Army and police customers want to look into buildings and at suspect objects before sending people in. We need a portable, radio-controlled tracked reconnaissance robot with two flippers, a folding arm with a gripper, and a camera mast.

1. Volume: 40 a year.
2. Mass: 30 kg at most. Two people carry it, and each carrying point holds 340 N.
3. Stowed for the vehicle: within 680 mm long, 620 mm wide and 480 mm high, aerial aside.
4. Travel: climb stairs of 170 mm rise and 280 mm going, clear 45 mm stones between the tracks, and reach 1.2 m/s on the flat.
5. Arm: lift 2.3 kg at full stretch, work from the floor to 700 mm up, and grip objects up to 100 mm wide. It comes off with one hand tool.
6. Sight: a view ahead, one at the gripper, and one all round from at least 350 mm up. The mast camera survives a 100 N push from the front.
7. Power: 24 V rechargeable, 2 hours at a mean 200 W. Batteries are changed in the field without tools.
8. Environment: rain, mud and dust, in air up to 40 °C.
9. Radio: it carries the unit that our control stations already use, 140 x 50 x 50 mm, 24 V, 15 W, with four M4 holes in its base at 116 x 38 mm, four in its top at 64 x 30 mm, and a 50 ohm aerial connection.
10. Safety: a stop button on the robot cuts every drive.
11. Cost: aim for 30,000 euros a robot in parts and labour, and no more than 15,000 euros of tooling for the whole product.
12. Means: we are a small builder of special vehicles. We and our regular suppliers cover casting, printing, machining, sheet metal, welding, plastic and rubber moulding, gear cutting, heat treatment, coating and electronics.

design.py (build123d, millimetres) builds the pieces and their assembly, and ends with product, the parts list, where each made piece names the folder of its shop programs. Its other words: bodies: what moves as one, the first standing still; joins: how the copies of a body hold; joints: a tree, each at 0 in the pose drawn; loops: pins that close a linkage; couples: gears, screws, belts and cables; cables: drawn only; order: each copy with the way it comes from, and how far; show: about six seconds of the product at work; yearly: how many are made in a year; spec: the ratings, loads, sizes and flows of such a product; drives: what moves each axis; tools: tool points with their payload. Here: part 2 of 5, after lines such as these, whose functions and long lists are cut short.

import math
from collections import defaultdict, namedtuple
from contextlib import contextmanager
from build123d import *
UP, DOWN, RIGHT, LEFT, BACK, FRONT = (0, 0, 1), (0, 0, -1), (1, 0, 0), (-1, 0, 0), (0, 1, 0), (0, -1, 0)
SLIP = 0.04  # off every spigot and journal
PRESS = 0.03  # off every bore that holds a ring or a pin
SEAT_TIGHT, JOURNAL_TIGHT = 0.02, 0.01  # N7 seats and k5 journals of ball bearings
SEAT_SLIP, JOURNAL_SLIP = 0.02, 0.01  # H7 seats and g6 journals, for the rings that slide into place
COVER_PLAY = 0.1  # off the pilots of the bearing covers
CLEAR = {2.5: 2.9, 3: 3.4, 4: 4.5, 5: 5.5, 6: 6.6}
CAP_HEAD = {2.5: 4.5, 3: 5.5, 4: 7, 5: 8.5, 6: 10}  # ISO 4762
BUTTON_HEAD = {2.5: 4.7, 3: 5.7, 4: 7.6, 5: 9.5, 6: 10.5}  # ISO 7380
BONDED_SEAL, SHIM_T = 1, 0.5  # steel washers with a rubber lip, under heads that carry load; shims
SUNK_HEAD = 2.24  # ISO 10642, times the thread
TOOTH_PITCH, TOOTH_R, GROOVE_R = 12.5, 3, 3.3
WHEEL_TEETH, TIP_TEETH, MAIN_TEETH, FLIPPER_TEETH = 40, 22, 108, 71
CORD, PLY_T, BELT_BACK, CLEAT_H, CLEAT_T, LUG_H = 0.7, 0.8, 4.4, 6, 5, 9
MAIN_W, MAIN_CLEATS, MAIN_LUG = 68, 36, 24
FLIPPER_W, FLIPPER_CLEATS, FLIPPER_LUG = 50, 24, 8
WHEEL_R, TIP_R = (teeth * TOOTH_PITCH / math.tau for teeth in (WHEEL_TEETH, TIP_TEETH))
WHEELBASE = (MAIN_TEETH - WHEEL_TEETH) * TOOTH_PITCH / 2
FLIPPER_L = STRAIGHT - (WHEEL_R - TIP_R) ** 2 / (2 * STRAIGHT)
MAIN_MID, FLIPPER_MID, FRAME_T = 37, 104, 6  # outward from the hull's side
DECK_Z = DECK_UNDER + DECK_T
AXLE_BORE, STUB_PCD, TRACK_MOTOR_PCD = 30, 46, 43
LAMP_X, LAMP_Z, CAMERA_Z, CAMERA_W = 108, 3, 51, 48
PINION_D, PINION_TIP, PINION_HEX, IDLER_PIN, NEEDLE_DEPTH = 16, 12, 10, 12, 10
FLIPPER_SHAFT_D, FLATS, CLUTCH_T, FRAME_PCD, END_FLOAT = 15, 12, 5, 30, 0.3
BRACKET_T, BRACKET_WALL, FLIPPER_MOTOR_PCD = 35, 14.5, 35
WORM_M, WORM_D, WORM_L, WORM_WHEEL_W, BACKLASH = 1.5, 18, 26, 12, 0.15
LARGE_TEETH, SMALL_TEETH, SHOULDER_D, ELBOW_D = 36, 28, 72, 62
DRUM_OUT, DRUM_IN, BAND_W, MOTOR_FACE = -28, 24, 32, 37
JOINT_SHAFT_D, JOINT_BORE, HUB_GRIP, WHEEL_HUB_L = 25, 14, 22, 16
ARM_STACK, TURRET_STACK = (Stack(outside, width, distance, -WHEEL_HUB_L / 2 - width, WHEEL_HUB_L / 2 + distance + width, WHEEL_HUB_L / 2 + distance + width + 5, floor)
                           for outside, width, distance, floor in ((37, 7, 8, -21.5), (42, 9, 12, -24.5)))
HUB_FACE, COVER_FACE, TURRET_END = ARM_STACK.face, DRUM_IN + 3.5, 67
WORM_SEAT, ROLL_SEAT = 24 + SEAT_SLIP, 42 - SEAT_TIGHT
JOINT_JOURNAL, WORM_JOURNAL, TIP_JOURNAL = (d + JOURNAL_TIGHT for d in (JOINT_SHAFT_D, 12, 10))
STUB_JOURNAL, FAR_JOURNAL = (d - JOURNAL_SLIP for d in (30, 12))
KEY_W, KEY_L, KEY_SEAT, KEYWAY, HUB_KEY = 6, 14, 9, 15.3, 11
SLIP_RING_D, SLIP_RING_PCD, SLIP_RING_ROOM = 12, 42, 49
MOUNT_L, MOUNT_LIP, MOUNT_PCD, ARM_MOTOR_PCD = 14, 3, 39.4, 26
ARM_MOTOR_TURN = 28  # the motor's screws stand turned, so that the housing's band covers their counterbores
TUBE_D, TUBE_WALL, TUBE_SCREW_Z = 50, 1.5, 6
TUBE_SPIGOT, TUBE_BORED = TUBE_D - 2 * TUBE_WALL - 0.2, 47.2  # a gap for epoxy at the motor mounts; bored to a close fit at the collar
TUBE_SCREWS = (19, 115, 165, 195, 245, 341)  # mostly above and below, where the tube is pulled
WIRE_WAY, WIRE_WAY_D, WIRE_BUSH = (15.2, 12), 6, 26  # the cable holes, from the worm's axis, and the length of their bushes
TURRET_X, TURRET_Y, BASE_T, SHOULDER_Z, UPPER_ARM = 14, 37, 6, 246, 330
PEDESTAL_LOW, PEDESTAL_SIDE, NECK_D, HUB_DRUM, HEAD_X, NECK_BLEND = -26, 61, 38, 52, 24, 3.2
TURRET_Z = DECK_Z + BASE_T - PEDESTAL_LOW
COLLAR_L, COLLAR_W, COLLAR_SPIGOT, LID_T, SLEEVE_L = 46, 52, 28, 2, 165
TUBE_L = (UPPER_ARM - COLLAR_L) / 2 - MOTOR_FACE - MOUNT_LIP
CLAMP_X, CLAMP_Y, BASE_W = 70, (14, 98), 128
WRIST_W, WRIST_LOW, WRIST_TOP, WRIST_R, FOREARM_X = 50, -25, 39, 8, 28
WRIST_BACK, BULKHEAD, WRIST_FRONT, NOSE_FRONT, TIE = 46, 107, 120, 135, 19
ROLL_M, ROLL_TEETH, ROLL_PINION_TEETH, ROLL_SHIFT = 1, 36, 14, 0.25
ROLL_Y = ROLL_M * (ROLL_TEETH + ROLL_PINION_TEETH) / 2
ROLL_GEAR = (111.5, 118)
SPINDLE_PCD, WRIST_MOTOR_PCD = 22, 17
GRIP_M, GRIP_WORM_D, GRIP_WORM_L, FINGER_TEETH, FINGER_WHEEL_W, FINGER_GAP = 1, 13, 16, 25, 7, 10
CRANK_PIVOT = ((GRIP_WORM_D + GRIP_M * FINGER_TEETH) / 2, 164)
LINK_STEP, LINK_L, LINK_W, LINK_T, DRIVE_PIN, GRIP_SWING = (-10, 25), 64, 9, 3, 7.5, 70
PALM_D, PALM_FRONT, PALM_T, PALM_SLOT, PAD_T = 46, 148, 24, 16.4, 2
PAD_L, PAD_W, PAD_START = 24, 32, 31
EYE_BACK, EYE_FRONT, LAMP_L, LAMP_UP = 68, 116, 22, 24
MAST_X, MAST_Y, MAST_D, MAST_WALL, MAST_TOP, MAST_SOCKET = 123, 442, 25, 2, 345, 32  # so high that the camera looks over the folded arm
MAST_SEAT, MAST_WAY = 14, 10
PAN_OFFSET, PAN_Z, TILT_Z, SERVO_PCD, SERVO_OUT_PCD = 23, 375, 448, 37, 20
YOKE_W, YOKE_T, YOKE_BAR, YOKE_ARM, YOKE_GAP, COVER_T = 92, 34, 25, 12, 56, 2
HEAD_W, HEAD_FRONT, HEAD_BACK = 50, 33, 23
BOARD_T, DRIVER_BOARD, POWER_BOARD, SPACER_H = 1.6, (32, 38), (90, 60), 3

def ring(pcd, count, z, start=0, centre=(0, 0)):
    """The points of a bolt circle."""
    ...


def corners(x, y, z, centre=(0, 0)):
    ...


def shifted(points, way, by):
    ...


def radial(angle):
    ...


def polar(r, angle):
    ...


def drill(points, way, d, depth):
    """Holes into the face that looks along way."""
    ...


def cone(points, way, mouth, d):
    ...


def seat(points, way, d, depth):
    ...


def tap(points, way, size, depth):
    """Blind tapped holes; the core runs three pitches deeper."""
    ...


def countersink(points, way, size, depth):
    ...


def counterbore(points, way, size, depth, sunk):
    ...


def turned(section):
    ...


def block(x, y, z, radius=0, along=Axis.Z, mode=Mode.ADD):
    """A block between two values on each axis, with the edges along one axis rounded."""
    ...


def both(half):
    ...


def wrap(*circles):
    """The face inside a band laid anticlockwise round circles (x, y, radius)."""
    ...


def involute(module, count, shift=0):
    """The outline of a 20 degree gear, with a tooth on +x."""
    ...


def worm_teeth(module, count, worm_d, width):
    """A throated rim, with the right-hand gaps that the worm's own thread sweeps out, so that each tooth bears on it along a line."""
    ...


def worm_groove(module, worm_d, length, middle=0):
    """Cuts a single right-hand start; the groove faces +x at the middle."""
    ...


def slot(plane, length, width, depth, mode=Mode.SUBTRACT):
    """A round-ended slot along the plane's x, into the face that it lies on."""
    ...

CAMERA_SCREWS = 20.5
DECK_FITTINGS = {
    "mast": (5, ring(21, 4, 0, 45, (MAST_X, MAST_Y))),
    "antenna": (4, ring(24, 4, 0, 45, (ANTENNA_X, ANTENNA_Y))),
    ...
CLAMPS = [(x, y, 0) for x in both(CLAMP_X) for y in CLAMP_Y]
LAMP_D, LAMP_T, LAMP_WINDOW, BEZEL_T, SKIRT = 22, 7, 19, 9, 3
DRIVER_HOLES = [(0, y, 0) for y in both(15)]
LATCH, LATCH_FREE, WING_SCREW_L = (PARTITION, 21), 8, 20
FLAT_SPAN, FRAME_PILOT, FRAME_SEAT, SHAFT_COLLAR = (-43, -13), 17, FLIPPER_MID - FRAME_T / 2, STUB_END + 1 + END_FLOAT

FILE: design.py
def make_flipper_frame():
    with BuildPart() as frame:
        with BuildSketch():
            add(wrap((0, 0, 28), (62, -54, 6), (200, -34, 6), (FLIPPER_L + 4, 0, 14), (200, 34, 6), (62, 54, 6)))
            for side in (-1, 1):
                window = [(89, side * 26, 3), (176, side * 25, 2), (176, side * 30, 2), (87, side * 44, 3)]
                add(wrap(*window[::side]), mode=Mode.SUBTRACT)
            for start, end in ((62, 90), (100, 143), (161, 205)):
                with Locations(((start + end) / 2, 0)):
                    RectangleRounded(end - start, 16, 3, mode=Mode.SUBTRACT)
            with Locations((FLIPPER_L - 1, 0)):
                SlotOverall(16, CLEAR[6], mode=Mode.SUBTRACT)  # the tip wheels' bolt slides here to tighten the track
        extrude(amount=FRAME_T)
        drill([(0, 0, FRAME_T)], UP, FRAME_PILOT, FRAME_T)
        countersink(ring(FRAME_PCD, 4, FRAME_T, 45), UP, 5, FRAME_T)
    return frame.part


def cord_ply(far_r, span, width):
    """The aramid cords on the pitch line, which carry the track's pull; they stand on the mould's floor"""
    with BuildPart() as ply:
        with BuildSketch(Plane.XY.offset(-width / 2)):
            for out, mode in ((PLY_T, Mode.ADD), (0, Mode.SUBTRACT)):
                add(wrap((0, 0, WHEEL_R + out), (span, 0, far_r + out)), mode=mode)
        extrude(amount=width - 3)
    return ply.part


def make_main_track_cord():
    return cord_ply(WHEEL_R, WHEELBASE, MAIN_W)


def make_flipper_track_cord():
    return cord_ply(TIP_R, FLIPPER_L, FLIPPER_W)


def track(far_r, span, width, teeth, cleats, lug_w, crown, phase):
    """A toothed belt round a large wheel at the origin and another at x = span, with cleats outside and guide lugs inside."""
    band = lambda out: wrap((0, 0, WHEEL_R + out), (span, 0, far_r + out))
    lean = math.asin((WHEEL_R - far_r) / span)
    near, run = WHEEL_R * (math.pi / 2 + lean), span * math.cos(lean)
    length = 2 * (near + run + far_r * (math.pi / 2 - lean))

    def place(share):  # on the cords, with x pointing out of the loop
        side, s = (-1, share * length) if share <= 0.5 else (1, (1 - share) * length)
        turn = math.pi - min(s, near) / WHEEL_R - max(s - near - run, 0) / far_r
        along = min(max(s - near, 0) / run, 1)
        r = WHEEL_R + (far_r - WHEEL_R) * along
        return Location((span * along + r * math.cos(turn), side * r * math.sin(turn), 0), side * math.degrees(turn))

    with BuildPart() as belt:
        with BuildSketch():
            add(band(BELT_BACK))
            add(band(-CORD), mode=Mode.SUBTRACT)
            with Locations(*(place((k + phase) / teeth) * Pos(-CORD, 0) for k in range(teeth))):
                Circle(TOOTH_R)
        extrude(amount=width / 2, both=True)
        with BuildSketch(Plane.XZ) as bar:
            foot, top, edge = BELT_BACK - 1, BELT_BACK + CLEAT_H, width / 2 - 0.5
            Polygon((foot, -edge), (top - 4, -edge), (top, crown - edge), (top, edge - crown), (top - 4, edge), (foot, edge), align=None)
        cleat = extrude(bar.sketch, amount=CLEAT_T / 2, both=True, mode=Mode.PRIVATE)
        with Locations(*(place((k + 0.1) / cleats) for k in range(cleats))):
            add(cleat)
        with Locations(*(place((k + phase) / teeth) * Pos(-CORD - LUG_H / 2 + 0.5, 0) for k in range(0, teeth - 1, 3))):
            Box(LUG_H + 1, 2 * TOOTH_R + 1, lug_w)
        add(cord_ply(far_r, span, width), mode=Mode.SUBTRACT)
    return belt.part


def make_main_track():
    return track(WHEEL_R, WHEELBASE, MAIN_W, MAIN_TEETH, MAIN_CLEATS, MAIN_LUG, 6, 0)


def make_flipper_track():
    return track(TIP_R, FLIPPER_L, FLIPPER_W, FLIPPER_TEETH, FLIPPER_CLEATS, FLIPPER_LUG, 11, 0.5)


# ---------------------------------------------------------------- Worm joints


def worm_centre(teeth):
    return (WORM_M * teeth + WORM_D) / 2


def wheel_room(teeth):
    return WORM_M * (teeth + 2) + 2


def cover_pcd(drum):
    return drum - 7.5


WORM_BLANK = [(0, -WORM_L / 2), (WORM_D + 2 * WORM_M, -WORM_L / 2, 2), (WORM_D + 2 * WORM_M, WORM_L / 2, 2), (0, WORM_L / 2)]
WORM_BEARINGS = (-25, MOTOR_FACE - 4)
WORM_SHAFT = [(0, -25), (FAR_JOURNAL, -25, 0.5), (FAR_JOURNAL, -19), (14, -19), (14, 33), (WORM_JOURNAL, 33), (WORM_JOURNAL, 48.5, 0.5), (8.02, 48.5, 0.3), (8.02, 32), (0, 32)]
HUB_CLIP, CLIP_GROOVE = HUB_FACE + HUB_GRIP, (23.9, 1.3)  # DIN 471 25
HUB_WASHER = 0.5  # it shuts the mouth of the hub's keyway
HUB_SHANK, NECK_SCREWS = JOINT_SHAFT_D - SLIP, (42, 60)


def shaft_section(stack, end):
    (groove, w), low, neck = CLIP_GROOVE, stack.low, stack.face - HUB_WASHER
    return [(JOINT_BORE, low - 3.5, 1), (JOINT_JOURNAL, low - 3.5, 0.5), (JOINT_JOURNAL, low - w), (groove, low - w), (groove, low), (JOINT_JOURNAL, low),
            (JOINT_JOURNAL, stack.high), (28, stack.high, 0.3), (28, neck, 0.3), (HUB_SHANK, neck), *end]


JOINT_SHAFT = shaft_section(ARM_STACK, [(HUB_SHANK, HUB_CLIP), (CLIP_GROOVE[0], HUB_CLIP), (CLIP_GROOVE[0], HUB_CLIP + CLIP_GROOVE[1]), (HUB_SHANK, HUB_CLIP + CLIP_GROOVE[1]), (HUB_SHANK, 53.5, 0.5), (JOINT_BORE, 53.5, 1)])
TURRET_SHAFT = shaft_section(TURRET_STACK, [(HUB_SHANK, TURRET_END, 0.5), (JOINT_BORE, TURRET_END, 1)])
MOTOR_MOUNT = [(24, 0, 0.3), (TUBE_D, 0, 0.4), (TUBE_D, MOUNT_LIP), (TUBE_SPIGOT, MOUNT_LIP), (TUBE_SPIGOT, MOUNT_L, 0.5), (17, MOUNT_L, 0.3), (17, 2 + SHIM_T), (24, 2 + SHIM_T)]
MOUNT_SCREWS = [(*polar(MOUNT_PCD / 2, angle), 0) for angle in (0, 146, 214)]
WORM_CAP_SCREWS, WORM_CAP_W, WORM_CAP_T = 12.5, 34, 3
PEDESTAL_SCREWS = [(side * x, y, PEDESTAL_LOW) for x, y in ((30, 6), (14, -28), (14, 55)) for side in (-1, 1)]


def make_worm():
    with BuildPart() as worm:
        turned(WORM_BLANK)
        worm_groove(WORM_M, WORM_D, WORM_L)
        turned(WORM_SHAFT)  # journals for 7901 bearings, socket for the motor's 8 mm shaft
        slot(Plane((6.5, 0, 47), x_dir=UP, z_dir=RIGHT), 14, 3, 4)  # for its 3 mm key
    return worm.part


WHEEL_HUB_D, WHEEL_BORE = 28.5, JOINT_JOURNAL + 0.03


def worm_wheel(teeth):
    with BuildPart() as wheel:
        worm_teeth(WORM_M, teeth, WORM_D, WORM_WHEEL_W)
        Cylinder(WHEEL_HUB_D / 2, WHEEL_HUB_L)
        seat([(0, 0, WHEEL_HUB_L / 2)], UP, WHEEL_BORE, WHEEL_HUB_L)
        block((0, KEYWAY), both(KEY_W / 2), both(WORM_WHEEL_W), mode=Mode.SUBTRACT)  # DIN 6885
    return wheel.part


def make_large_worm_wheel():
    return worm_wheel(LARGE_TEETH)


def make_small_worm_wheel():
    return worm_wheel(SMALL_TEETH)


def keyed_shaft(section, stack):
    turned(section)
    for z in (0, stack.face + HUB_KEY):
        slot(Plane((JOINT_JOURNAL / 2, 0, z), x_dir=UP, z_dir=RIGHT), KEY_L + KEY_W, KEY_W, JOINT_JOURNAL / 2 - KEY_SEAT)  # the square-ended key bears on its whole length


def make_joint_shaft():
    with BuildPart() as shaft:
        keyed_shaft(JOINT_SHAFT, ARM_STACK)
    return shaft.part


def make_turret_shaft():
    """Two countersunk screws draw it against the back of the head's neck, and keep the arm on."""
    with BuildPart() as shaft:
        keyed_shaft(TURRET_SHAFT, TURRET_STACK)
        drill([(-HUB_SHANK / 2, 0, z) for z in NECK_SCREWS], LEFT, 5, HUB_SHANK / 2)
    return shaft.part


def tube_screws(z, d):
    return [(shifted([(0, 0, z)], radial(angle), d / 2), radial(angle)) for angle in TUBE_SCREWS]


def make_motor_mount():
    with BuildPart() as mount:
        turned(MOTOR_MOUNT)
        counterbore(ring(ARM_MOTOR_PCD, 4, 0, ARM_MOTOR_TURN), DOWN, 3, MOUNT_L, 6)
        drill(MOUNT_SCREWS, DOWN, CLEAR[4], MOUNT_L)
        drill([(WIRE_WAY[0], y, 0) for y in both(WIRE_WAY[1])], DOWN, WIRE_WAY_D, MOUNT_L)
        for points, way in tube_screws(MOUNT_LIP + TUBE_SCREW_Z, TUBE_SPIGOT):
            tap(points, way, 3, 5.5)
    return mount.part


def cover_section(drum, teeth, stack=ARM_STACK):
    bore, skirt, pilot, top = stack.outside - SEAT_TIGHT, stack.outside + 6, wheel_room(teeth) - COVER_PLAY, stack.face - 0.5
    boss = [(drum - 18, COVER_FACE), (drum - 18, top, 0.5)] * (top > COVER_FACE)
    return [(bore, 8, 0.5), (skirt, 8, 0.5), (skirt, 20), (pilot, 20, 0.5), (pilot, DRUM_IN), (drum, DRUM_IN, 0.3), (drum, COVER_FACE, 0.5), *boss, (35, top, 0.3), (35, stack.high), (bore, stack.high)]


def bearing_cover(drum, teeth, stack=ARM_STACK):
    with BuildPart() as cover:
        turned(cover_section(drum, teeth, stack))
        with Locations(Rot(0, 0, 45)):
            block((10, 28), both(5), (8, 15), mode=Mode.SUBTRACT)  # way of the encoder's lead
        countersink(ring(cover_pcd(drum), 4, COVER_FACE), UP, 2.5, 4)
    return cover.part


def make_large_cover():
    return bearing_cover(SHOULDER_D, LARGE_TEETH)


def make_small_cover():
    return bearing_cover(ELBOW_D, SMALL_TEETH)


def make_turret_cover():
    return bearing_cover(SHOULDER_D, LARGE_TEETH, TURRET_STACK)


CAP_T = 3


def cap_section(drum, room):
    return [(0, 1.5), (room - 4, 1.5), (room - 4, -1.5, 0.3), (room - SLIP, -1.5, 0.3), (room - SLIP, 0), (drum, 0, 0.3), (drum, CAP_T, 0.8), (0, CAP_T)]


def end_cap(drum, room):
    with BuildPart() as cap:
        turned(cap_section(drum, room))
        countersink(ring(cover_pcd(drum), 4, CAP_T), UP, 2.5, CAP_T)
    return cap.part


def make_shoulder_cap():
    return end_cap(SHOULDER_D, wheel_room(LARGE_TEETH))


def make_elbow_cap():
    return end_cap(ELBOW_D, wheel_room(SMALL_TEETH))


HUB_ROOM = 38


def make_hub_cap():
    return end_cap(HUB_DRUM, HUB_ROOM)


WELL_D, NOTCH_W = 9, 9.5


def wire_well(teeth, hand, stack):
    """Where the harness turns from the motor's side to the slip ring: its place, and its angle about the joint."""
    y, reach = hand * (worm_centre(teeth) - WIRE_WAY[0]), stack.outside / 2 + 6
    return math.sqrt(reach**2 - y**2), y, math.degrees(math.asin(y / reach))


def slip_ring_screws(teeth, hand, stack, z):
    return ring(SLIP_RING_PCD, 2, z, wire_well(teeth, hand, stack)[2] + 90)


def gear_case(drum, teeth, hand, stack, low, room):
    """Hollows a housing for wheel, worm, bearings and slip ring; hand is the side of y on which the worm lies. All outer rings slide into it."""
    y, (well_x, well_y, _) = hand * worm_centre(teeth), wire_well(teeth, hand, stack)
    seat([(0, 0, DRUM_IN)], UP, wheel_room(teeth), DRUM_IN + WHEEL_HUB_L / 2)
    seat([(0, 0, -WHEEL_HUB_L / 2)], UP, stack.outside + SEAT_SLIP, stack.width + SHIM_T)
    drill([(0, 0, 0)], UP, 34.5, -low)
    tap(ring(cover_pcd(drum), 4, DRUM_IN), UP, 2.5, 6)
    seat([(MOTOR_FACE, y, 0)], RIGHT, WORM_SEAT, MOTOR_FACE - WORM_BEARINGS[0])
    drill([(MOTOR_FACE, y, 0)], RIGHT, 20, MOTOR_FACE - WORM_BEARINGS[0] + 1)
    fixings = [(MOTOR_FACE, y - hand * u, v) for u, v, _ in MOUNT_SCREWS]
    drill(fixings[:1], RIGHT, 4, 20)
    tap(fixings[1:], RIGHT, 4, 9)
    drill([(MOTOR_FACE, well_y, WIRE_WAY[1])], RIGHT, WIRE_WAY_D, 24)
    seat([(0, 0, low)], DOWN, room, stack.floor - low)
    tap(slip_ring_screws(teeth, hand, stack, stack.floor), DOWN, 2.5, 4.8)
    extrude(Pos(0, 0, low) * wrap((0, 0, NOTCH_W / 2), (well_x, well_y, NOTCH_W / 2)), stack.low - 2 - low, dir=UP, mode=Mode.SUBTRACT)
    drill([(well_x, well_y, low)], DOWN, WELL_D, 2.5 - WIRE_WAY[1] - low)
    drill([(MOTOR_FACE, well_y, -WIRE_WAY[1])], RIGHT, WIRE_WAY_D, MOTOR_FACE - well_x)


def drum_housing(drum, teeth, hand):
    """A drum, and round its middle a band that swells over the worm."""
    a = worm_centre(teeth)
    band = [(0, 0, drum / 2 + 1), (-22, 1 - a, 16), (MOTOR_FACE - 4, -17 - a, 4)] + [(MOTOR_FACE - 4, 24 - a, 4)] * (drum / 2 + 1 < MOTOR_FACE)
    with BuildPart() as housing:
        extrude(Pos(0, 0, -BAND_W / 2) * wrap(*[(x, -hand * y, r) for x, y, r in band[::-hand]]), BAND_W, dir=UP)
        turned([(0, DRUM_OUT), (drum, DRUM_OUT), (drum, DRUM_IN), (0, DRUM_IN)])
        gear_case(drum, teeth, hand, ARM_STACK, DRUM_OUT, wheel_room(teeth))
        tap(ring(cover_pcd(drum), 4, DRUM_OUT), DOWN, 2.5, 6)
    return housing.part


def make_shoulder_housing():
    return drum_housing(SHOULDER_D, LARGE_TEETH, -1)


def make_elbow_housing():
    return drum_housing(ELBOW_D, SMALL_TEETH, 1)


def make_pedestal():
    a, side = worm_centre(LARGE_TEETH), MOTOR_FACE - 4
    with BuildPart() as pedestal:
        extrude(Pos(0, 0, PEDESTAL_LOW) * wrap((0, 0, MOTOR_FACE), (side, PEDESTAL_SIDE - 4, 4), (-side, PEDESTAL_SIDE - 4, 4)), DRUM_IN - PEDESTAL_LOW, dir=UP)
        chamfer(pedestal.edges().group_by(Axis.Z)[-1], 0.8)
        gear_case(SHOULDER_D, LARGE_TEETH, 1, TURRET_STACK, PEDESTAL_LOW, SLIP_RING_ROOM)
        block(both(side - 2), (a - 7, a + 13), (PEDESTAL_LOW, -15.5), 8.5, mode=Mode.SUBTRACT)
        block((-MOTOR_FACE, WORM_CAP_T - MOTOR_FACE), (a - WORM_CAP_W / 2 - 0.2, a + WORM_CAP_W / 2 + 0.2), both(WORM_CAP_W / 2 + 0.2), 4.2, Axis.X, Mode.SUBTRACT)
        seat([(WORM_CAP_T - MOTOR_FACE, a, 0)], LEFT, WORM_SEAT, 20)
        tap([(WORM_CAP_T - MOTOR_FACE, a + y, z) for y, z, _ in corners(WORM_CAP_SCREWS, WORM_CAP_SCREWS, 0)], LEFT, 3, 6)
        tap(PEDESTAL_SCREWS, DOWN, 5, 11.5)
    return pedestal.part


def make_worm_cap():
    reach = MOTOR_FACE - WORM_CAP_T + WORM_BEARINGS[0]
    with BuildPart() as cap:
        block(both(WORM_CAP_W / 2), both(WORM_CAP_W / 2), (0, WORM_CAP_T), 4)
        turned([(20, 0), (20, -reach), (WORM_SEAT - SLIP, -reach, 0.5), (WORM_SEAT - SLIP, 0)])
        countersink(corners(WORM_CAP_SCREWS, WORM_CAP_SCREWS, WORM_CAP_T), UP, 3, WORM_CAP_T)
    return cap.part


def output_hub(face, end):
    """Bores a hub along x for the joint shaft, with the room under its cap."""
    seat([(face, 0, 0)], LEFT, JOINT_SHAFT_D, HUB_GRIP)
    seat([(end, 0, 0)], RIGHT, HUB_ROOM, end - face - HUB_GRIP)
    tap([(end, y, z) for y, z, _ in ring(cover_pcd(HUB_DRUM), 4, 0, 45)], RIGHT, 2.5, 6)


HEAD_END, HEAD_SET_X, NECK_SEAT = 23, -10, TURRET_END - TURRET_STACK.face + 0.5
NECK_LOW, NECK_SET_Z = (TURRET_Z + z - SHOULDER_Z for z in (TURRET_STACK.face, 40))
NECK_SUNK = 0.9
NECK_HEADS = [(0, NECK_D / 2 - NECK_SUNK, TURRET_Z + z - SHOULDER_Z) for z in NECK_SCREWS]


def make_turret_head():
    """About the point where the turret's and the shoulder's axes cross."""
    with BuildPart() as head:
        with BuildSketch(Plane((-HEAD_X, 0, 0), x_dir=UP, z_dir=RIGHT)):
            Circle(HUB_DRUM / 2)
        extrude(amount=HEAD_X + HEAD_END)
        turned([(0, NECK_LOW), (NECK_D, NECK_LOW), (NECK_D, 0), (0, 0)])
        fillet(head.edges().filter_by(lambda e: e.geom_type not in (GeomType.LINE, GeomType.CIRCLE)), NECK_BLEND)
        output_hub(-HEAD_X, HEAD_END)
        block((-HEAD_X, 0), both(KEY_W / 2), (0, KEYWAY), mode=Mode.SUBTRACT)
        seat([(0, 0, NECK_LOW)], DOWN, JOINT_SHAFT_D, NECK_SEAT)
        drill([(0, 0, NECK_LOW)], DOWN, 20, NECK_SEAT + 5)
        drill([(HEAD_SET_X, -HUB_DRUM / 2, 0)], FRONT, 6, HUB_DRUM / 2)
        block(both(KEY_W / 2), (-KEYWAY, 0), (NECK_LOW, NECK_LOW + 24), mode=Mode.SUBTRACT)
        drill([(0, -NECK_D / 2, NECK_SET_Z)], FRONT, 4, NECK_D / 2)  # its set screw bears on the key
        drill(NECK_HEADS, BACK, CLEAR[5], NECK_D / 2)
        cone(shifted(NECK_HEADS, BACK, NECK_SUNK), BACK, SUNK_HEAD * 5 + 2 * NECK_SUNK, CLEAR[5])
    return head.part


def tube(section):
    with BuildPart() as part:
        turned(section)
        for z in (TUBE_SCREW_Z, max(corner[1] for corner in section) - TUBE_SCREW_Z):
            for points, way in tube_screws(z, TUBE_D):
                drill(points, way, CLEAR[3], 3)
    return part.part


TUBE_BORE, TUBE_SOCKET = TUBE_D - 2 * TUBE_WALL, COLLAR_SPIGOT + 1


def make_arm_tube():
    """It is bonded to its motor mount; the bored end slides on the collar, where the arm parts for service."""
    return tube([(TUBE_BORE, 0), (TUBE_D, 0), (TUBE_D, TUBE_L), (TUBE_BORED, TUBE_L), (TUBE_BORED, TUBE_L - TUBE_SOCKET), (TUBE_BORE, TUBE_L - TUBE_SOCKET)])


def make_motor_sleeve():
    return tube([(TUBE_BORE, 0), (TUBE_D, 0), (TUBE_D, SLEEVE_L), (TUBE_BORE, SLEEVE_L)])


RIBS, RIB_PITCH, PLUG_L, SHELF, SHELF_L, PLUG_GRIP = 5, 8, 46, -14.5, 54, 12
SLEEVE_PLUG = [(28, -SHELF_L), (TUBE_SPIGOT, -SHELF_L, 0.5), (TUBE_SPIGOT, 0), (52, 0, 0.4),
               *((d, 4 + k * RIB_PITCH + z) for k in range(RIBS) for d, z in ((52, 0), (36, 0), (36, 4.2), (52, 4.2))), (52, PLUG_L, 1), (12, PLUG_L), (12, PLUG_L - 11), (10.5, PLUG_L - 11), (10.5, PLUG_L - 13), (28, PLUG_L - 13)]


def make_sleeve_plug():
    """It shuts the turret motor's sleeve; the driver's heat goes through a thermal pad into its shelf, and out by its ribs."""
    with BuildPart() as plug:
        turned(SLEEVE_PLUG)
        block((SHELF, TUBE_D), both(TUBE_D), (-SHELF_L, -PLUG_GRIP), mode=Mode.SUBTRACT)
        tap([(SHELF, 0, y - (SHELF_L + PLUG_GRIP) / 2) for _, y, _ in DRIVER_HOLES], RIGHT, 2.5, 6.5)
        for points, way in tube_screws(-TUBE_SCREW_Z, TUBE_SPIGOT):
            tap(points, way, 3, 5.5)
    return plug.part


COLLAR_BORE, COLLAR_SEAT, COLLAR_WINDOW, LID_PILOT = 41, TUBE_BORED - SLIP, (17, 20), 2
LID_SCREWS = [(COLLAR_W / 2 - LID_T, y, z) for y, z, _ in corners(21.5, 17, 0)]


def make_arm_collar():
    """It joins the two tubes; its long spigots carry the bending, and the screws only keep the tubes on. The lid faces +x."""
    with BuildPart() as collar:
        block((-COLLAR_W / 2, COLLAR_W / 2 - LID_T), both(COLLAR_W / 2), both(COLLAR_L / 2))
        fillet(collar.edges().filter_by(Axis.Z).group_by(Axis.X)[0], 14)
        end = COLLAR_L / 2 + COLLAR_SPIGOT
        turned([(0, -end), (COLLAR_SEAT, -end, 0.5), (COLLAR_SEAT, end, 0.5), (0, end)])
        drill([(0, 0, end)], UP, COLLAR_BORE, 2 * end)
        block((0, COLLAR_W), *map(both, COLLAR_WINDOW), 5.5, Axis.X, Mode.SUBTRACT)
        tap(LID_SCREWS, RIGHT, 2.5, 5.5)
        for z in both(COLLAR_L / 2 + TUBE_SCREW_Z):
            for points, way in tube_screws(z, COLLAR_SEAT):
                drill(points, way, 3, 5)
    return collar.part


def make_collar_lid():
    """The driver of shoulder and elbow hangs on it, and sheds its heat into it."""
    with BuildPart() as lid:
        block(both(COLLAR_W / 2), both(COLLAR_L / 2), (0, LID_T), 2)
        block(*(both(half - 0.2) for half in COLLAR_WINDOW), (-LID_PILOT, 0), 5.5)
        with Locations(*shifted(DRIVER_HOLES, DOWN, LID_PILOT)):
            Cylinder(3, SPACER_H, align=(Align.CENTER, Align.CENTER, Align.MAX))
        tap(shifted(DRIVER_HOLES, DOWN, LID_PILOT + SPACER_H), DOWN, 2.5, 4.2)
        countersink([(y, z, LID_T) for _, y, z in LID_SCREWS], UP, 2.5, LID_T)
    return lid.part


CLAMP_W, CLAMP_L, CLAMP_H, CLAMP_TOE, BASE_POCKET = 24, 22, 16, 8, 4


def make_arm_base():
    """About the hull's centre line and the turret's axis; the clamps stand in its notches."""
    with BuildPart() as base:
        block(both(BASE_W / 2), (-48, 85), (0, BASE_T), 6)
        for x, y, _ in CLAMPS:
            with Locations((x, y - TURRET_Y, 0)):
                block(both(CLAMP_W / 2 - 3 + 0.15), both(CLAMP_L / 2 + 0.15), (0, BASE_T), 3, mode=Mode.SUBTRACT)
        countersink([(TURRET_X - y, x, 0) for x, y, _ in PEDESTAL_SCREWS], DOWN, 5, BASE_T)
        well_x, well_y, _ = wire_well(LARGE_TEETH, 1, TURRET_STACK)
        drill([(TURRET_X, 0, BASE_T)], UP, SLIP_RING_ROOM, BASE_POCKET)  # room for the slip ring's leads
        extrude(Pos(TURRET_X, 0, BASE_T) * wrap((0, 0, NOTCH_W / 2), (-well_y, well_x, NOTCH_W / 2)), BASE_POCKET, dir=DOWN, mode=Mode.SUBTRACT)
    return base.part


def make_base_clamp():
    """It stands on its heel only, so that the screw draws its toe down on the arm's base, towards -x."""
    heel = CLAMP_W / 2 - 3
    with BuildPart() as clamp:
        block((-heel - CLAMP_TOE, heel), both(CLAMP_L / 2), (BASE_T, CLAMP_H), 3)
        chamfer(clamp.edges().group_by(Axis.Z)[-1], 1)
        block(both(heel), both(CLAMP_L / 2), (0, BASE_T), 3)
        block((-heel, heel - 3.5), both(CLAMP_L), (0, 0.6), mode=Mode.SUBTRACT)
        drill([(0, 0, CLAMP_H)], UP, CLEAR[5], CLAMP_H)
    return clamp.part


# ---------------------------------------------------------------- Forearm and gripper

TIES = corners(TIE, TIE, 0)
EYE_Y = WRIST_TOP + CAMERA_W / 2
EYE_SCREWS = [(x, z) for x in both(CAMERA_SCREWS) for z in (EYE_BACK + 5, EYE_BACK + 17)]
SPOT_D, SPOT_DEPTH = 6, 2  # level starts for these screws' holes in the housing's round corners, under the camera case
EYE_WAY, EYE_FLOOR, HUB_END = (11, 96), EYE_BACK + 4, FOREARM_X - CAP_T
MOTOR_FRONT, LAMP_WAY = BULKHEAD + 4, (10, EYE_BACK + 17)
WRIST_DOWELS, WRIST_LOBES = [(x, 28, 0) for x in both(20)], (22, 14)
ROLL_INDEX, ROLL_TIP = 14, (4, 5.5, 4)  # the radius of the roll's index magnet; the bush at its pinion's tip


def wrist_section(start, end):
    block(both(WRIST_W / 2), (WRIST_LOW, WRIST_TOP), (start, end), WRIST_R)

def make_forearm_hub():
    with BuildPart() as hub:
        with BuildSketch(Plane.YZ):
            tangent = math.degrees(math.atan2(WRIST_BACK - 8, WRIST_TOP) - math.acos(HUB_DRUM / 2 / math.hypot(WRIST_TOP, WRIST_BACK - 8)))
            Polygon((WRIST_LOW, 0), polar(HUB_DRUM / 2, tangent), (WRIST_TOP, WRIST_BACK - 8), (WRIST_TOP, WRIST_BACK), (WRIST_LOW, WRIST_BACK), align=None)
        extrude(amount=WRIST_W / 2, both=True)
        with BuildSketch(Plane.XY.offset(HUB_DRUM / 2 + 1)):
            with Locations((0, (WRIST_LOW + WRIST_TOP) / 2)):
                Rectangle(2 * WRIST_W, 2 * WRIST_W)
                RectangleRounded(WRIST_W, WRIST_TOP - WRIST_LOW, WRIST_R, mode=Mode.SUBTRACT)
        extrude(amount=WRIST_BACK, mode=Mode.SUBTRACT)
        with BuildSketch(Plane.YZ.offset(-FOREARM_X)):
            Circle(HUB_DRUM / 2)
        extrude(amount=FOREARM_X + HUB_END)
        output_hub(-FOREARM_X, HUB_END)
        block((-FOREARM_X, 0), (0, KEYWAY), both(KEY_W / 2), mode=Mode.SUBTRACT)
        block(both(14), (-22, 20), (24, WRIST_BACK), 6.5, mode=Mode.SUBTRACT)
        block(*map(both, WRIST_LOBES), (24, WRIST_BACK), 6.5, mode=Mode.SUBTRACT)
        block(both(14), (-16, WRIST_TOP - 2), (WRIST_BACK - 8, WRIST_BACK), 6.5, mode=Mode.SUBTRACT)  # room for the roll motor's end
        drill([(6, 8, WRIST_BACK)], UP, 14, 34)
        tap(shifted(TIES, UP, WRIST_BACK), UP, 4, 9)
        drill(shifted(WRIST_DOWELS, UP, WRIST_BACK), UP, 3 + SEAT_SLIP, 6)
    return hub.part


def make_wrist_housing():
    with BuildPart() as housing:
        wrist_section(WRIST_BACK, WRIST_FRONT)
        block(both(15.5), (-22, WRIST_TOP - 2), (WRIST_BACK, BULKHEAD), 8.5, mode=Mode.SUBTRACT)
        block(*map(both, WRIST_LOBES), (WRIST_BACK, BULKHEAD), 8.5, mode=Mode.SUBTRACT)
        with BuildSketch(Plane.XY.offset(MOTOR_FRONT)):
            Circle(20)
            with Locations((0, ROLL_Y)):
                Circle(12.5)
        extrude(amount=WRIST_FRONT, mode=Mode.SUBTRACT)
        drill([(0, 0, WRIST_FRONT)], UP, 42, 1)  # pilots the 61806 bearing
        for y in (0, ROLL_Y):
            drill([(0, y, MOTOR_FRONT)], UP, 10, 5)
            countersink(ring(WRIST_MOTOR_PCD, 2, MOTOR_FRONT, 0, (0, y)), UP, 2.5, 5)
        drill(shifted(TIES, UP, WRIST_FRONT), UP, CLEAR[4], WRIST_FRONT)
        drill([(x, WRIST_TOP, z) for x, z in EYE_SCREWS], BACK, SPOT_D, SPOT_DEPTH)
        tap([(x, WRIST_TOP - SPOT_DEPTH, z) for x, z in EYE_SCREWS], BACK, 3, 6.5)
        drill([(x, WRIST_TOP, EYE_WAY[1]) for x in both(EYE_WAY[0])], BACK, 8, 9)
        drill([(0, -ROLL_INDEX, MOTOR_FRONT)], UP, 3.1, 5)
        drill(shifted(WRIST_DOWELS, UP, WRIST_BACK), DOWN, 3 - PRESS, 6)
        drill(shifted(WRIST_DOWELS[1:], UP, WRIST_FRONT), UP, 3 - PRESS, 6)
    return housing.part


def make_wrist_nose():
    with BuildPart() as nose:
        wrist_section(WRIST_FRONT, NOSE_FRONT)
        chamfer(nose.edges().group_by(Axis.Z)[-1], 1)
        seat([(0, 0, WRIST_FRONT)], DOWN, ROLL_SEAT, 13)
        drill([(0, 0, NOSE_FRONT)], UP, 39, 3)
        counterbore(shifted(TIES, UP, NOSE_FRONT), UP, 4, 15, 7)
        drill(shifted(WRIST_DOWELS[1:], UP, WRIST_FRONT), DOWN, 3 + SEAT_SLIP, 6)
        drill([(0, ROLL_Y, WRIST_FRONT)], DOWN, ROLL_TIP[1] - PRESS, ROLL_TIP[2] + 1)
    return nose.part


SPINDLE_BORE, WORM_SEAL = 12 - PRESS, (14 - PRESS, 126)
ROLL_SPINDLE = [(SPINDLE_BORE, ROLL_GEAR[1]), (32, ROLL_GEAR[1]), (32, WRIST_FRONT - 1), (30, WRIST_FRONT - 1), (30, NOSE_FRONT - 0.1, 0.5), (SPINDLE_BORE, NOSE_FRONT - 0.1, 0.3)]


def make_roll_spindle():
    with BuildPart() as spindle:
        extrude(Pos(0, 0, ROLL_GEAR[0]) * involute(ROLL_M, ROLL_TEETH, -ROLL_SHIFT), ROLL_GEAR[1] - ROLL_GEAR[0], dir=UP)
        turned(ROLL_SPINDLE)
        drill([(0, 0, ROLL_GEAR[0])], DOWN, WORM_SEAL[0], WORM_SEAL[1] - ROLL_GEAR[0])
        countersink(ring(SPINDLE_PCD, 4, ROLL_GEAR[0], 45), DOWN, 3, 30)
        drill([(-ROLL_INDEX, 0, ROLL_GEAR[0])], DOWN, 3.1, 2)
    return spindle.part


ROLL_HEX, ROLL_SOCKET, GRIP_KEY = 5, 5, 2
ROLL_JOURNAL = [(0, ROLL_GEAR[1]), (ROLL_TIP[0] - SLIP, ROLL_GEAR[1]), (ROLL_TIP[0] - SLIP, WRIST_FRONT + ROLL_TIP[2], 0.4), (0, WRIST_FRONT + ROLL_TIP[2])]


def make_roll_pinion():
    """Its tip runs in the wrist's nose, so that it is carried on both sides."""
    with BuildPart() as pinion:
        extrude(Pos(0, 0, ROLL_GEAR[0]) * involute(ROLL_M, ROLL_PINION_TEETH, ROLL_SHIFT), ROLL_GEAR[1] - ROLL_GEAR[0], dir=UP)
        turned(ROLL_JOURNAL)
        hexagon(ROLL_HEX, ROLL_GEAR[0], ROLL_GEAR[0] + ROLL_SOCKET, Mode.SUBTRACT)
    return pinion.part


GRIP_TIP = GRIP_WORM_D + 2 * GRIP_M
BRIDGE, THRUST_T = (CRANK_PIVOT[1] + 12.5, CRANK_PIVOT[1] + 18.5), 4
GRIP_BLANK = [(0, CRANK_PIVOT[1] - GRIP_WORM_L / 2), (GRIP_TIP, CRANK_PIVOT[1] - GRIP_WORM_L / 2, 1.5), (GRIP_TIP, CRANK_PIVOT[1] + GRIP_WORM_L / 2, 1.5), (0, CRANK_PIVOT[1] + GRIP_WORM_L / 2)]
GRIP_SHAFT = [(6.05, 112), (10 - SLIP, 112, 0.5), (10 - SLIP, 136), (14, 136, 0.3), (14, 139, 0.3), (10, 139), (10, BRIDGE[0] - THRUST_T - 0.1), (5 - SLIP, BRIDGE[0] - THRUST_T - 0.1), (5 - SLIP, BRIDGE[1], 0.5), (0, BRIDGE[1]), (0, 120), (6.05, 120)]


def make_grip_worm():
    with BuildPart() as worm:
        turned(GRIP_BLANK)
        worm_groove(GRIP_M, GRIP_WORM_D, GRIP_WORM_L, CRANK_PIVOT[1])
        turned(GRIP_SHAFT)
        slot(Plane((5, 0, 114), x_dir=UP, z_dir=RIGHT), 12, GRIP_KEY, 3)
    return worm.part


LINK_PIVOT = (CRANK_PIVOT[0] + LINK_STEP[0], CRANK_PIVOT[1] + LINK_STEP[1])
PALM_BACK = NOSE_FRONT + 0.5


def make_palm():
    """The fingers open along x, and their pins stand along y."""
    rim = [(-2.5, PALM_FRONT - 4, 4), (2.5, PALM_FRONT - 4, 4), (*CRANK_PIVOT, 7), (*LINK_PIVOT, 6), (-LINK_PIVOT[0], LINK_PIVOT[1], 6), (-CRANK_PIVOT[0], CRANK_PIVOT[1], 7)]
    with BuildPart() as palm:
        with BuildSketch(Plane.XZ):
            add(wrap(*rim))
            with Locations((0, PALM_FRONT)):
                Rectangle(PALM_D, 10, align=(Align.CENTER, Align.MAX))
            fillet(vertices().filter_by(lambda v: abs(v.Y - PALM_FRONT) < 0.01 and abs(v.X) < 19), 3.2)
        extrude(amount=PALM_T / 2, both=True)
        with BuildSketch(Plane.XY.offset(PALM_FRONT + 1)):
            Circle(PALM_D)
            Circle(PALM_D / 2, mode=Mode.SUBTRACT)
        extrude(amount=-12, mode=Mode.SUBTRACT)
        block(both(PALM_D), both(PALM_SLOT / 2), (PALM_FRONT, BRIDGE[0]), 3.2, Axis.X, Mode.SUBTRACT)
        block(both(PALM_D), both(PALM_SLOT / 2), (BRIDGE[1], BRIDGE[1] + 30), mode=Mode.SUBTRACT)
        for side in (-1, 1):
            block((side * 6, side * PALM_D), both(PALM_SLOT / 2), (CRANK_PIVOT[1], BRIDGE[1]), mode=Mode.SUBTRACT)
        turned([(30, NOSE_FRONT - 2), (33.5, NOSE_FRONT - 2), (33.5, PALM_BACK), (PALM_D, PALM_BACK, 0.5), (PALM_D, PALM_FRONT), (0, PALM_FRONT), (0, NOSE_FRONT), (30, NOSE_FRONT)])
        drill([(0, 0, NOSE_FRONT)], DOWN, 16, BRIDGE[0] - NOSE_FRONT)  # way of the worm, and seat of its thrust bearing
        drill([(0, 0, BRIDGE[1])], UP, 7 - PRESS, 6)
        tap(ring(SPINDLE_PCD, 4, NOSE_FRONT, 45), DOWN, 3, 7.5)
        drill([(side * x, PALM_T / 2, z) for side in (-1, 1) for x, z in (CRANK_PIVOT, LINK_PIVOT)], BACK, 4 - PRESS, PALM_T)
    return palm.part


def make_finger_wheel():
    """With an odd number of teeth, either pin hole sets it half a tooth from the other, as the worm's two sides need."""
    with BuildPart() as wheel:
        worm_teeth(GRIP_M, FINGER_TEETH, GRIP_WORM_D, FINGER_WHEEL_W)
        drill([(0, 0, FINGER_WHEEL_W / 2)], UP, 4.1, FINGER_WHEEL_W)
        drill([(0, y, FINGER_WHEEL_W / 2) for y in both(DRIVE_PIN)], UP, 3 - PRESS, FINGER_WHEEL_W)
    return wheel.part


FINGER_WASHER, GUARD_R = (21, (FINGER_GAP - FINGER_WHEEL_W) / 2), 15.7


def make_finger_washer():
    """It turns with its wheel in the guard's eye."""
    d, t = FINGER_WASHER
    with BuildPart() as washer:
        Cylinder(d / 2, t, align=(Align.CENTER, Align.CENTER, Align.MIN))
        drill([(0, 0, 0)], DOWN, 4.3, t)
        drill([(0, DRIVE_PIN, 0)], DOWN, 3.2, t)
    return washer.part


def make_finger_guard():
    """It shuts one side of the palm's slot and hoods that side's wheel, keeping grease in and soil out"""
    (x, z), half, room = CRANK_PIVOT, PALM_SLOT / 2 - 0.1, GUARD_R - 1.3
    with BuildPart() as guard:
        block((4, x - 5.2), both(half), (PALM_FRONT + 0.1, BRIDGE[0] - 0.1), 3.3, Axis.X)
        block((6.1, x - 5.2), both(half), (z, z + GUARD_R))
        with BuildSketch(Plane.XZ):
            with Locations((x, z)):
                Circle(GUARD_R)
                Rectangle(x - 6.1, 2 * GUARD_R, align=(Align.MAX, Align.CENTER))
        extrude(amount=FINGER_GAP / 2 - 0.25, both=True)
        drill([(0, 0, BRIDGE[0])], UP, 16, BRIDGE[0] - PALM_FRONT)
        block((0, x), both(FINGER_WHEEL_W / 2 + 0.25), (z - room, z + room), mode=Mode.SUBTRACT)
        drill([(x, FINGER_WHEEL_W / 2 + 0.25, z)], BACK, 2 * room, FINGER_WHEEL_W + 0.5)
        drill([(x, half, z)], BACK, FINGER_WASHER[0] + 0.5, 2 * half)
    return guard.part


def finger_link(driven):
    with BuildPart() as link:
        with BuildSketch():
            SlotCenterPoint((0, LINK_L / 2), (0, LINK_L), LINK_W)
        extrude(amount=LINK_T)
        drill([(0, 0, 0)], DOWN, 4.1, LINK_T)
        drill([(0, LINK_L, 0)], DOWN, 4 - PRESS, LINK_T)
        if driven:
            drill([(0, DRIVE_PIN, 0)], DOWN, 3 - PRESS, LINK_T)
    return link.part


def make_finger_crank():
    return finger_link(True)


def make_finger_link():
    return finger_link(False)


JAW_FACE, JAW_T = PAD_T + 0.1 - CRANK_PIVOT[0], FINGER_GAP - 0.2


def make_jaw():
    """About the crank's far pin, with y along the fingers; the pad faces -x."""
    with BuildPart() as jaw:
        extrude(Pos(0, 0, -JAW_T / 2) * wrap((0, 0, 5), (-5, PAD_START + 3, 3), (JAW_FACE + 3, PAD_START + 3, 3), (LINK_STEP[0] - 1, LINK_STEP[1] - 5, 4)), JAW_T, dir=UP)
        with BuildSketch(Plane.XZ.offset(-PAD_START)):
            Polygon((JAW_FACE, -PAD_W / 2), (JAW_FACE + 3, -PAD_W / 2), (-2, -JAW_T / 2 - 1), (-2, JAW_T / 2 + 1), (JAW_FACE + 3, PAD_W / 2), (JAW_FACE, PAD_W / 2), align=None)
        extrude(amount=-PAD_L)
        drill([(0, 0, JAW_T / 2), (*LINK_STEP, JAW_T / 2)], UP, 4.1, JAW_T)
    return jaw.part


def make_jaw_pad():
    with BuildPart() as pad:
        block(both(PAD_W / 2), both(PAD_L / 2), (0, PAD_T), 2)
    return pad.part


def make_wrist_camera_case():
    with BuildPart() as case:
        block(both(CAMERA_W / 2), (WRIST_TOP, WRIST_TOP + CAMERA_W), (EYE_BACK, EYE_FRONT))
        chamfer(case.edges().filter_by(Axis.Z), 0.8)
        block(both(17), (EYE_Y - 20, EYE_Y + 20), (EYE_FLOOR, EYE_FRONT), 5.5, mode=Mode.SUBTRACT)
        tap(corners(CAMERA_SCREWS, CAMERA_SCREWS, EYE_FRONT, (0, EYE_Y)), UP, 2.5, 6)
        drill([(0, EYE_Y + y, EYE_FLOOR) for _, y, _ in DRIVER_HOLES], UP, 2.5, EYE_FLOOR - EYE_BACK)
        drill([(x, WRIST_TOP, z) for x, z in EYE_SCREWS], FRONT, CLEAR[3], CAMERA_W)
        drill([(x, WRIST_TOP, EYE_WAY[1]) for x in both(EYE_WAY[0])], FRONT, 8, 8)
        drill([(LAMP_WAY[0], WRIST_TOP + CAMERA_W, LAMP_WAY[1])], BACK, 5, 8)
    return case.part


LAMP_FOOT, LAMP_W, LAMP_PLATE_T, LAMP_RISER = 5, 34, 2, (1, 3, 8)
LAMP_SCREWS = [(-12, LAMP_UP - 12), (12, LAMP_UP - 12), (-10, LAMP_UP + 10), (10, LAMP_UP + 10)]


def lamp_outline():
    return wrap((0, LAMP_UP, LAMP_W / 2), (2 - LAMP_W / 2, LAMP_FOOT + 2.5, 2), (LAMP_W / 2 - 2, LAMP_FOOT + 2.5, 2))


def make_lamp_housing():
    """It stands on y = 0, from z = 0 forward."""
    with BuildPart() as housing:
        extrude(lamp_outline(), LAMP_L, dir=UP)
        block(both(LAMP_W / 2), (0, LAMP_UP), (0, LAMP_L))
        block(both(CAMERA_W / 2), (0, LAMP_FOOT), (0, LAMP_L))
        seat([(0, LAMP_UP, LAMP_L)], UP, LAMP_D + 0.2, LAMP_T)
        drill([(0, LAMP_UP, LAMP_L)], UP, 18, LAMP_L - 3)
        tap([(x, y, LAMP_L) for x, y in LAMP_SCREWS], UP, 2.5, 5)
        drill([(x, LAMP_FOOT, z - EYE_BACK) for x, z in EYE_SCREWS], BACK, CLEAR[3], LAMP_FOOT)
        slot(Plane((5, 0, 12), x_dir=(1, 0, 1), z_dir=FRONT), 19, 6.5, LAMP_RISER[1])
        drill([LAMP_RISER], FRONT, 5, LAMP_UP - 7)
    return housing.part


def make_lamp_plate():
    with BuildPart() as plate:
        extrude(lamp_outline(), LAMP_PLATE_T, dir=UP)
        drill([(0, LAMP_UP, 0)], DOWN, LAMP_WINDOW, LAMP_PLATE_T)
        drill([(x, y, 0) for x, y in LAMP_SCREWS], DOWN, CLEAR[2.5], LAMP_PLATE_T)
    return plate.part


# ---------------------------------------------------------------- Mast

FOOT_H, FOOT_SET, PAN_SET = 48, (24, 39), MAST_TOP - 9
MAST_FOOT = [(MAST_WAY, 0), (MAST_SOCKET, 0, 0.5), (MAST_SOCKET, FOOT_H, 1), (MAST_D + 0.1, FOOT_H, 0.5), (MAST_D + 0.1, MAST_SEAT), (MAST_WAY, MAST_SEAT)]
MAST_L = MAST_TOP - DECK_Z - MAST_SEAT
SERVO_D, SERVO_L, SERVO_FLANGE, SERVO_T = 32, 21, 42, 3


def make_mast_foot():
    with BuildPart() as foot:
        turned(MAST_FOOT)
        tap([(x - MAST_X, y - MAST_Y, 0) for x, y, _ in DECK_FITTINGS["mast"][1]], DOWN, 5, 9)
        drill([(0, MAST_SOCKET / 2, z) for z in FOOT_SET], BACK, 3, 6)
    return foot.part


def make_mast_tube():
    with BuildPart() as post:
        turned([(MAST_D - 2 * MAST_WALL, 0), (MAST_D, 0), (MAST_D, MAST_L), (MAST_D - 2 * MAST_WALL, MAST_L)])
    return post.part


PAN_TOP, PAN_LOW, PAN_D = PAN_Z - SERVO_T, MAST_TOP - 4, 44


def make_pan_housing():
    """About the post's axis, at its height in the robot."""
    low = MAST_TOP - 18
    with BuildPart() as housing:
        extrude(Pos(0, 0, PAN_LOW) * wrap((0, 0, MAST_SOCKET / 2), (PAN_OFFSET, 0, PAN_D / 2)), MAST_TOP + 16 - PAN_LOW, dir=UP)
        turned([(0, low), (MAST_SOCKET, low, 0.8), (MAST_SOCKET, PAN_LOW), (0, PAN_LOW)])
        with Locations((PAN_OFFSET, 0, PAN_TOP)):
            Cylinder(PAN_D / 2, PAN_TOP - MAST_TOP - 16, align=(Align.CENTER, Align.CENTER, Align.MAX))
        seat([(PAN_OFFSET, 0, PAN_TOP)], UP, SERVO_D + SLIP, PAN_TOP - PAN_LOW - 2)
        seat([(0, 0, low)], DOWN, MAST_D + 0.1, MAST_TOP - low)
        drill([(0, 0, low)], DOWN, MAST_D - 2 * MAST_WALL, 30)
        tap(ring(SERVO_PCD, 4, PAN_TOP, 45, (PAN_OFFSET, 0)), UP, 2.5, 6)
        drill([(0, MAST_SOCKET / 2, PAN_SET)], BACK, 3, 6)
        drill([(-MAST_SOCKET / 2, 0, PAN_SET)], LEFT, 3, 6)
    return housing.part


YOKE_Z = PAN_Z + SERVO_T
YOKE_UP, YOKE_SIDE, YOKE_WELL = TILT_Z - YOKE_Z, YOKE_W / 2 - COVER_T, 7
YOKE_COVER_SCREWS = [(-10, 7), (10, 7), (-10, YOKE_UP - 22), (10, YOKE_UP - 22)]
TRUNNION_D, TILT_SEAT, TILT_LIP = 8, 15.99, 2


def yoke_side():
    return wrap((0, YOKE_UP, YOKE_T / 2 - 2), (2 - YOKE_T / 2, 2, 2), (YOKE_T / 2 - 2, 2, 2))


def make_yoke():
    with BuildPart() as yoke:
        extrude(Plane.YZ.offset(-YOKE_SIDE) * yoke_side(), 2 * YOKE_SIDE, dir=RIGHT)
        inner, boss = YOKE_W / 2 - YOKE_ARM, YOKE_GAP / 2
        with BuildSketch(Plane.XZ):
            half = [(inner, YOKE_BAR), (inner, YOKE_UP - 20), (boss, YOKE_UP - 14), (boss, YOKE_UP + 30)]
            Polygon(*half, *((-x, z) for x, z in half[::-1]), align=None)
            fillet(vertices().sort_by(Axis.Y)[:4], 3.3)
        extrude(amount=YOKE_T, both=True, mode=Mode.SUBTRACT)
        drill([(YOKE_SIDE, 0, YOKE_UP)], RIGHT, 26, YOKE_WELL)
        slot(Plane((YOKE_SIDE, 0, YOKE_UP / 2 + 4), x_dir=UP, z_dir=RIGHT), YOKE_UP - 4, 11, YOKE_WELL)
        drill([(YOKE_SIDE, 0, YOKE_UP)], RIGHT, 12, YOKE_ARM + 8)
        drill([(YOKE_SIDE, y, YOKE_UP + z) for y, z, _ in ring(SERVO_OUT_PCD, 4, 0, 45)], RIGHT, CLEAR[2.5], YOKE_ARM + 8)
        drill([(YOKE_SIDE, 0, 13)], RIGHT, 10, YOKE_SIDE)
        drill([(0, 0, 0)], DOWN, 14, 18)
        drill([(-YOKE_SIDE, 0, YOKE_UP)], LEFT, TRUNNION_D - PRESS, YOKE_ARM + 8)
        countersink(ring(SERVO_OUT_PCD, 4, YOKE_BAR, 45), UP, 2.5, YOKE_BAR)
        for way, side in ((RIGHT, 1), (LEFT, -1)):
            tap([(side * YOKE_SIDE, y, z) for y, z in YOKE_COVER_SCREWS], way, 2.5, 5)
    return yoke.part


def make_yoke_cover():
    with BuildPart() as cover:
        extrude(yoke_side(), COVER_T, dir=UP)
        countersink([(x, y, COVER_T) for x, y in YOKE_COVER_SCREWS], UP, 2.5, COVER_T)
    return cover.part


def make_mast_camera_case():
    """About the tilt axis; the servo is let into its +x side."""
    side = HEAD_W / 2
    with BuildPart() as case:
        block(both(side), (-HEAD_FRONT, HEAD_BACK), both(CAMERA_W / 2))
        fillet(case.edges().filter_by(Axis.X).group_by(Axis.Y)[-1], 10)
        block(both(18), (-HEAD_FRONT, 17), both(19), 8.5, Axis.Y, Mode.SUBTRACT)
        drill([(side, 0, 0)], RIGHT, SERVO_FLANGE + 0.4, SERVO_T)
        drill([(side, 0, 0)], RIGHT, SERVO_D + SLIP, SERVO_L + 1)
        tap([(side - SERVO_T, y, z) for y, z, _ in ring(SERVO_PCD, 4, 0, 45)], RIGHT, 2.5, 6)
        seat([(TILT_LIP + 5 - side, 0, 0)], RIGHT, TILT_SEAT, 5)  # 688 bearing
        drill([(-side, 0, 0)], LEFT, 13, 8)
        tap([(x, -HEAD_FRONT, z) for x, z, _ in corners(CAMERA_SCREWS, CAMERA_SCREWS, 0)], FRONT, 2.5, 6)
    return case.part


# ---------------------------------------------------------------- Bought parts


def revolved(section):
    with BuildPart() as part:
        turned(section)
    return part.part


def make_ring(bore, outside, width):
    return revolved([(bore, 0), (outside, 0), (outside, width), (bore, width)])


def make_inner_ring(bore, outside, width):
    return make_ring(bore, bore + 0.32 * (outside - bore), width)


def make_outer_ring(bore, outside, width):
    inside = bore + 0.32 * (outside - bore) + 0.4
    return revolved([(inside, 0), (outside, 0, 0.3), (outside, width, 0.3), (inside, width)])


def make_race(bore, outside, width, outer):
    """A ring of an angular contact bearing; the inner one carries the row of balls, which runs in the outer one's groove."""
    middle, ball = (bore + outside) / 4, 0.13 * (outside - bore)
    with BuildPart() as race:
        if outer:
            turned([(2 * middle + ball, 0), (outside, 0, 0.3), (outside, width, 0.3), (2 * middle + ball, width)])
        else:
            add(make_inner_ring(bore, outside, width))
        with Locations((0, 0, width / 2)):
            Torus(middle, ball + 0.02 * outer, mode=Mode.SUBTRACT if outer else Mode.ADD)
    return race.part


def hexagon(flats, low, high, mode=Mode.ADD):
    with BuildSketch(Plane.XY.offset(low)) as shape:
        RegularPolygon(flats / 2, 6, major_radius=False)
    extrude(shape.sketch, amount=high - low, mode=mode)


def make_screw(kind, size, length):
    key = {2.5: 1.5, 3: 2, 4: 2.5, 5: 3, 6: 4}[size]
    if kind == "Cap":
        head = [(CAP_HEAD[size], 0), (CAP_HEAD[size], size, size / 10), (0, size)]
    elif kind == "Button":
        d, h = BUTTON_HEAD[size], 0.55 * size
        head = [(d, 0), (d, 0.15 * h), (0.9 * d, 0.4 * h), (0.66 * d, 0.8 * h), (0.4 * d, h), (0, h)]
    else:
        head = [(SUNK_HEAD * size, 0), (0, 0)] if kind == "Countersunk" else [(0, 0)]
    neck = (1 - SUNK_HEAD) * size / 2 if kind == "Countersunk" else 0
    with BuildPart() as screw:
        turned([(0, -length), (size, -length, size / 10), (size, neck), *head])
        hexagon(key * (0.8 if kind == "Set" else 1), head[-1][1] - 0.4 * size, head[-1][1], Mode.SUBTRACT)
    return screw.part


def make_nut(size, flats, height, collar=0):
    with BuildPart() as nut:
        hexagon(flats, 0, height)
        if collar:
            turned([(0, height), (0.94 * flats, height), (0.8 * flats, height + collar), (0, height + collar)])
        drill([(0, 0, 0)], DOWN, size, height + collar)
    return nut.part


def make_dowel(d, length):
    return revolved([(0, 0), (d, 0, d / 10), (d, length, d / 10), (0, length)])


def make_flanged_bush(bore, flange, length):
    return revolved([(bore, 0), (flange, 0), (flange, 1), (bore + 2, 1), (bore + 2, length, 0.3), (bore, length)])


def make_circlip(groove, thickness, lug):
    with BuildPart() as clip:
        with BuildSketch():
            with Locations((0, 0.14 * lug)):
                Circle(groove / 2 + 0.55 * lug)
            Rectangle(12, groove / 2 + lug, align=(Align.CENTER, Align.MAX))
            Circle(groove / 2 + lug, mode=Mode.INTERSECT)
            Circle(groove / 2, mode=Mode.SUBTRACT)
            Rectangle(4.2, groove, align=(Align.CENTER, Align.MAX), mode=Mode.SUBTRACT)
            with Locations(*((x, 0.7 - groove / 2 - lug / 2) for x in both(4.1))):
                Circle(1, mode=Mode.SUBTRACT)
        extrude(amount=thickness)
    return clip.part


def make_key():
    with BuildPart() as key:
        block(both(KEY_L / 2), both(KEY_W / 2), (0, KEY_W))
    return key.part


WING_THREAD = 7


def make_wing_screw():
    with BuildPart() as screw:
        with BuildSketch(Plane.XZ):
            for side in (-1, 1):
                add(wrap((side * 3, 4, 2), (side * 9, 8, 4)))
        extrude(amount=1.4, both=True)
        turned([(0, -WING_SCREW_L), (5, -WING_SCREW_L, 0.5), (5, WING_THREAD - WING_SCREW_L), (3.8, WING_THREAD - WING_SCREW_L), (3.8, 0), (11, 0), (9, 6.5), (0, 6.5)])
    return screw.part


# Gearmotors: diameter and length of gearhead, motor, encoder and brake; boss and its height; shaft and its length;
# a key (width, top, from, to) or a hexagon (flats, from); screws (thread, circle, count, first angle)
Motor = namedtuple("Motor", "body boss boss_h shaft length key hexagon screws")
TRACK_MOTOR = Motor([(52, 65), (60, 42), (45, 26)], AXLE_BORE - SLIP, 2.5, 12, 23, (4, 7.5, 4, 20), None, (5, TRACK_MOTOR_PCD, 4, 45))
FLIPPER_MOTOR = Motor([(42, 70), (45, 27), (40, 28)], 25 - SLIP, 2, 12, 18, None, (PINION_HEX, 2.5), (4, FLIPPER_MOTOR_PCD, 4, 45))
TURRET_MOTOR = Motor([(32, 38), (31, 41), (30, 14)], 17 - SLIP, 2, 8, 18, (3, 5.2, 3, 9), None, (3, ARM_MOTOR_PCD, 4, 0))
ARM_MOTOR = TURRET_MOTOR._replace(body=TURRET_MOTOR.body + [(20, 12)])
GRIP_MOTOR = Motor([(22, 28), (21, 30), (20, 10)], 10 - SLIP, 2, 6, 12, (GRIP_KEY, 3.8, 5, 11), None, (2.5, WRIST_MOTOR_PCD, 2, 0))
ROLL_MOTOR = GRIP_MOTOR._replace(length=9, key=None, hexagon=(ROLL_HEX, 4))


def motor_holes(motor):
    size, pcd, count, start = motor.screws
    return ring(pcd, count, 0, start), UP, size, 2.25 * size


def motor_length(motor):
    return sum(length for _, length in motor.body)


def make_gearmotor(motor):
    """Gearhead, motor, encoder and brake in a row, behind the mounting face."""
    outside, z, shaft = [], 0, motor.shaft
    for d, length in motor.body:
        outside += [(d, z), (d, z - length)]
        z -= length
    with BuildPart() as case:
        turned([(0, z), *outside[::-1], (motor.boss, 0), (motor.boss, motor.boss_h, 0.3), (shaft + 0.1, motor.boss_h), (shaft + 0.1, -3.95), (shaft + 3.1, -3.95), (shaft + 3.1, -8.05), (0, -8.05)])
        drill(*motor_holes(motor))
    return case.part


def make_gearmotor_shaft(motor):
    shaft, end = motor.shaft, motor.hexagon[1] if motor.hexagon else motor.length
    with BuildPart() as output:
        turned([(0, -8), (shaft + 3, -8), (shaft + 3, -4), (shaft, -4), (shaft, end, 0.1 if motor.hexagon else 0.4), (0, end)])
        if motor.hexagon:
            hexagon(motor.hexagon[0] - SLIP, end, motor.length)
        else:
            width, top, start, stop = motor.key
            slot(Plane((top, 0, (start + stop) / 2), x_dir=UP, z_dir=RIGHT), stop - start, width - SLIP, top, Mode.ADD)
    return output.part


# Drawn cup needle bearings: bore, outside, width, the needles' diameter and number, and the cup's wall
HK1210, HK1512, HK1612 = (12, 16, 10, 1.5, 22, 0.5), (15, 21, 12, 2, 20, 1), (16, 22, 12, 2, 22, 1)
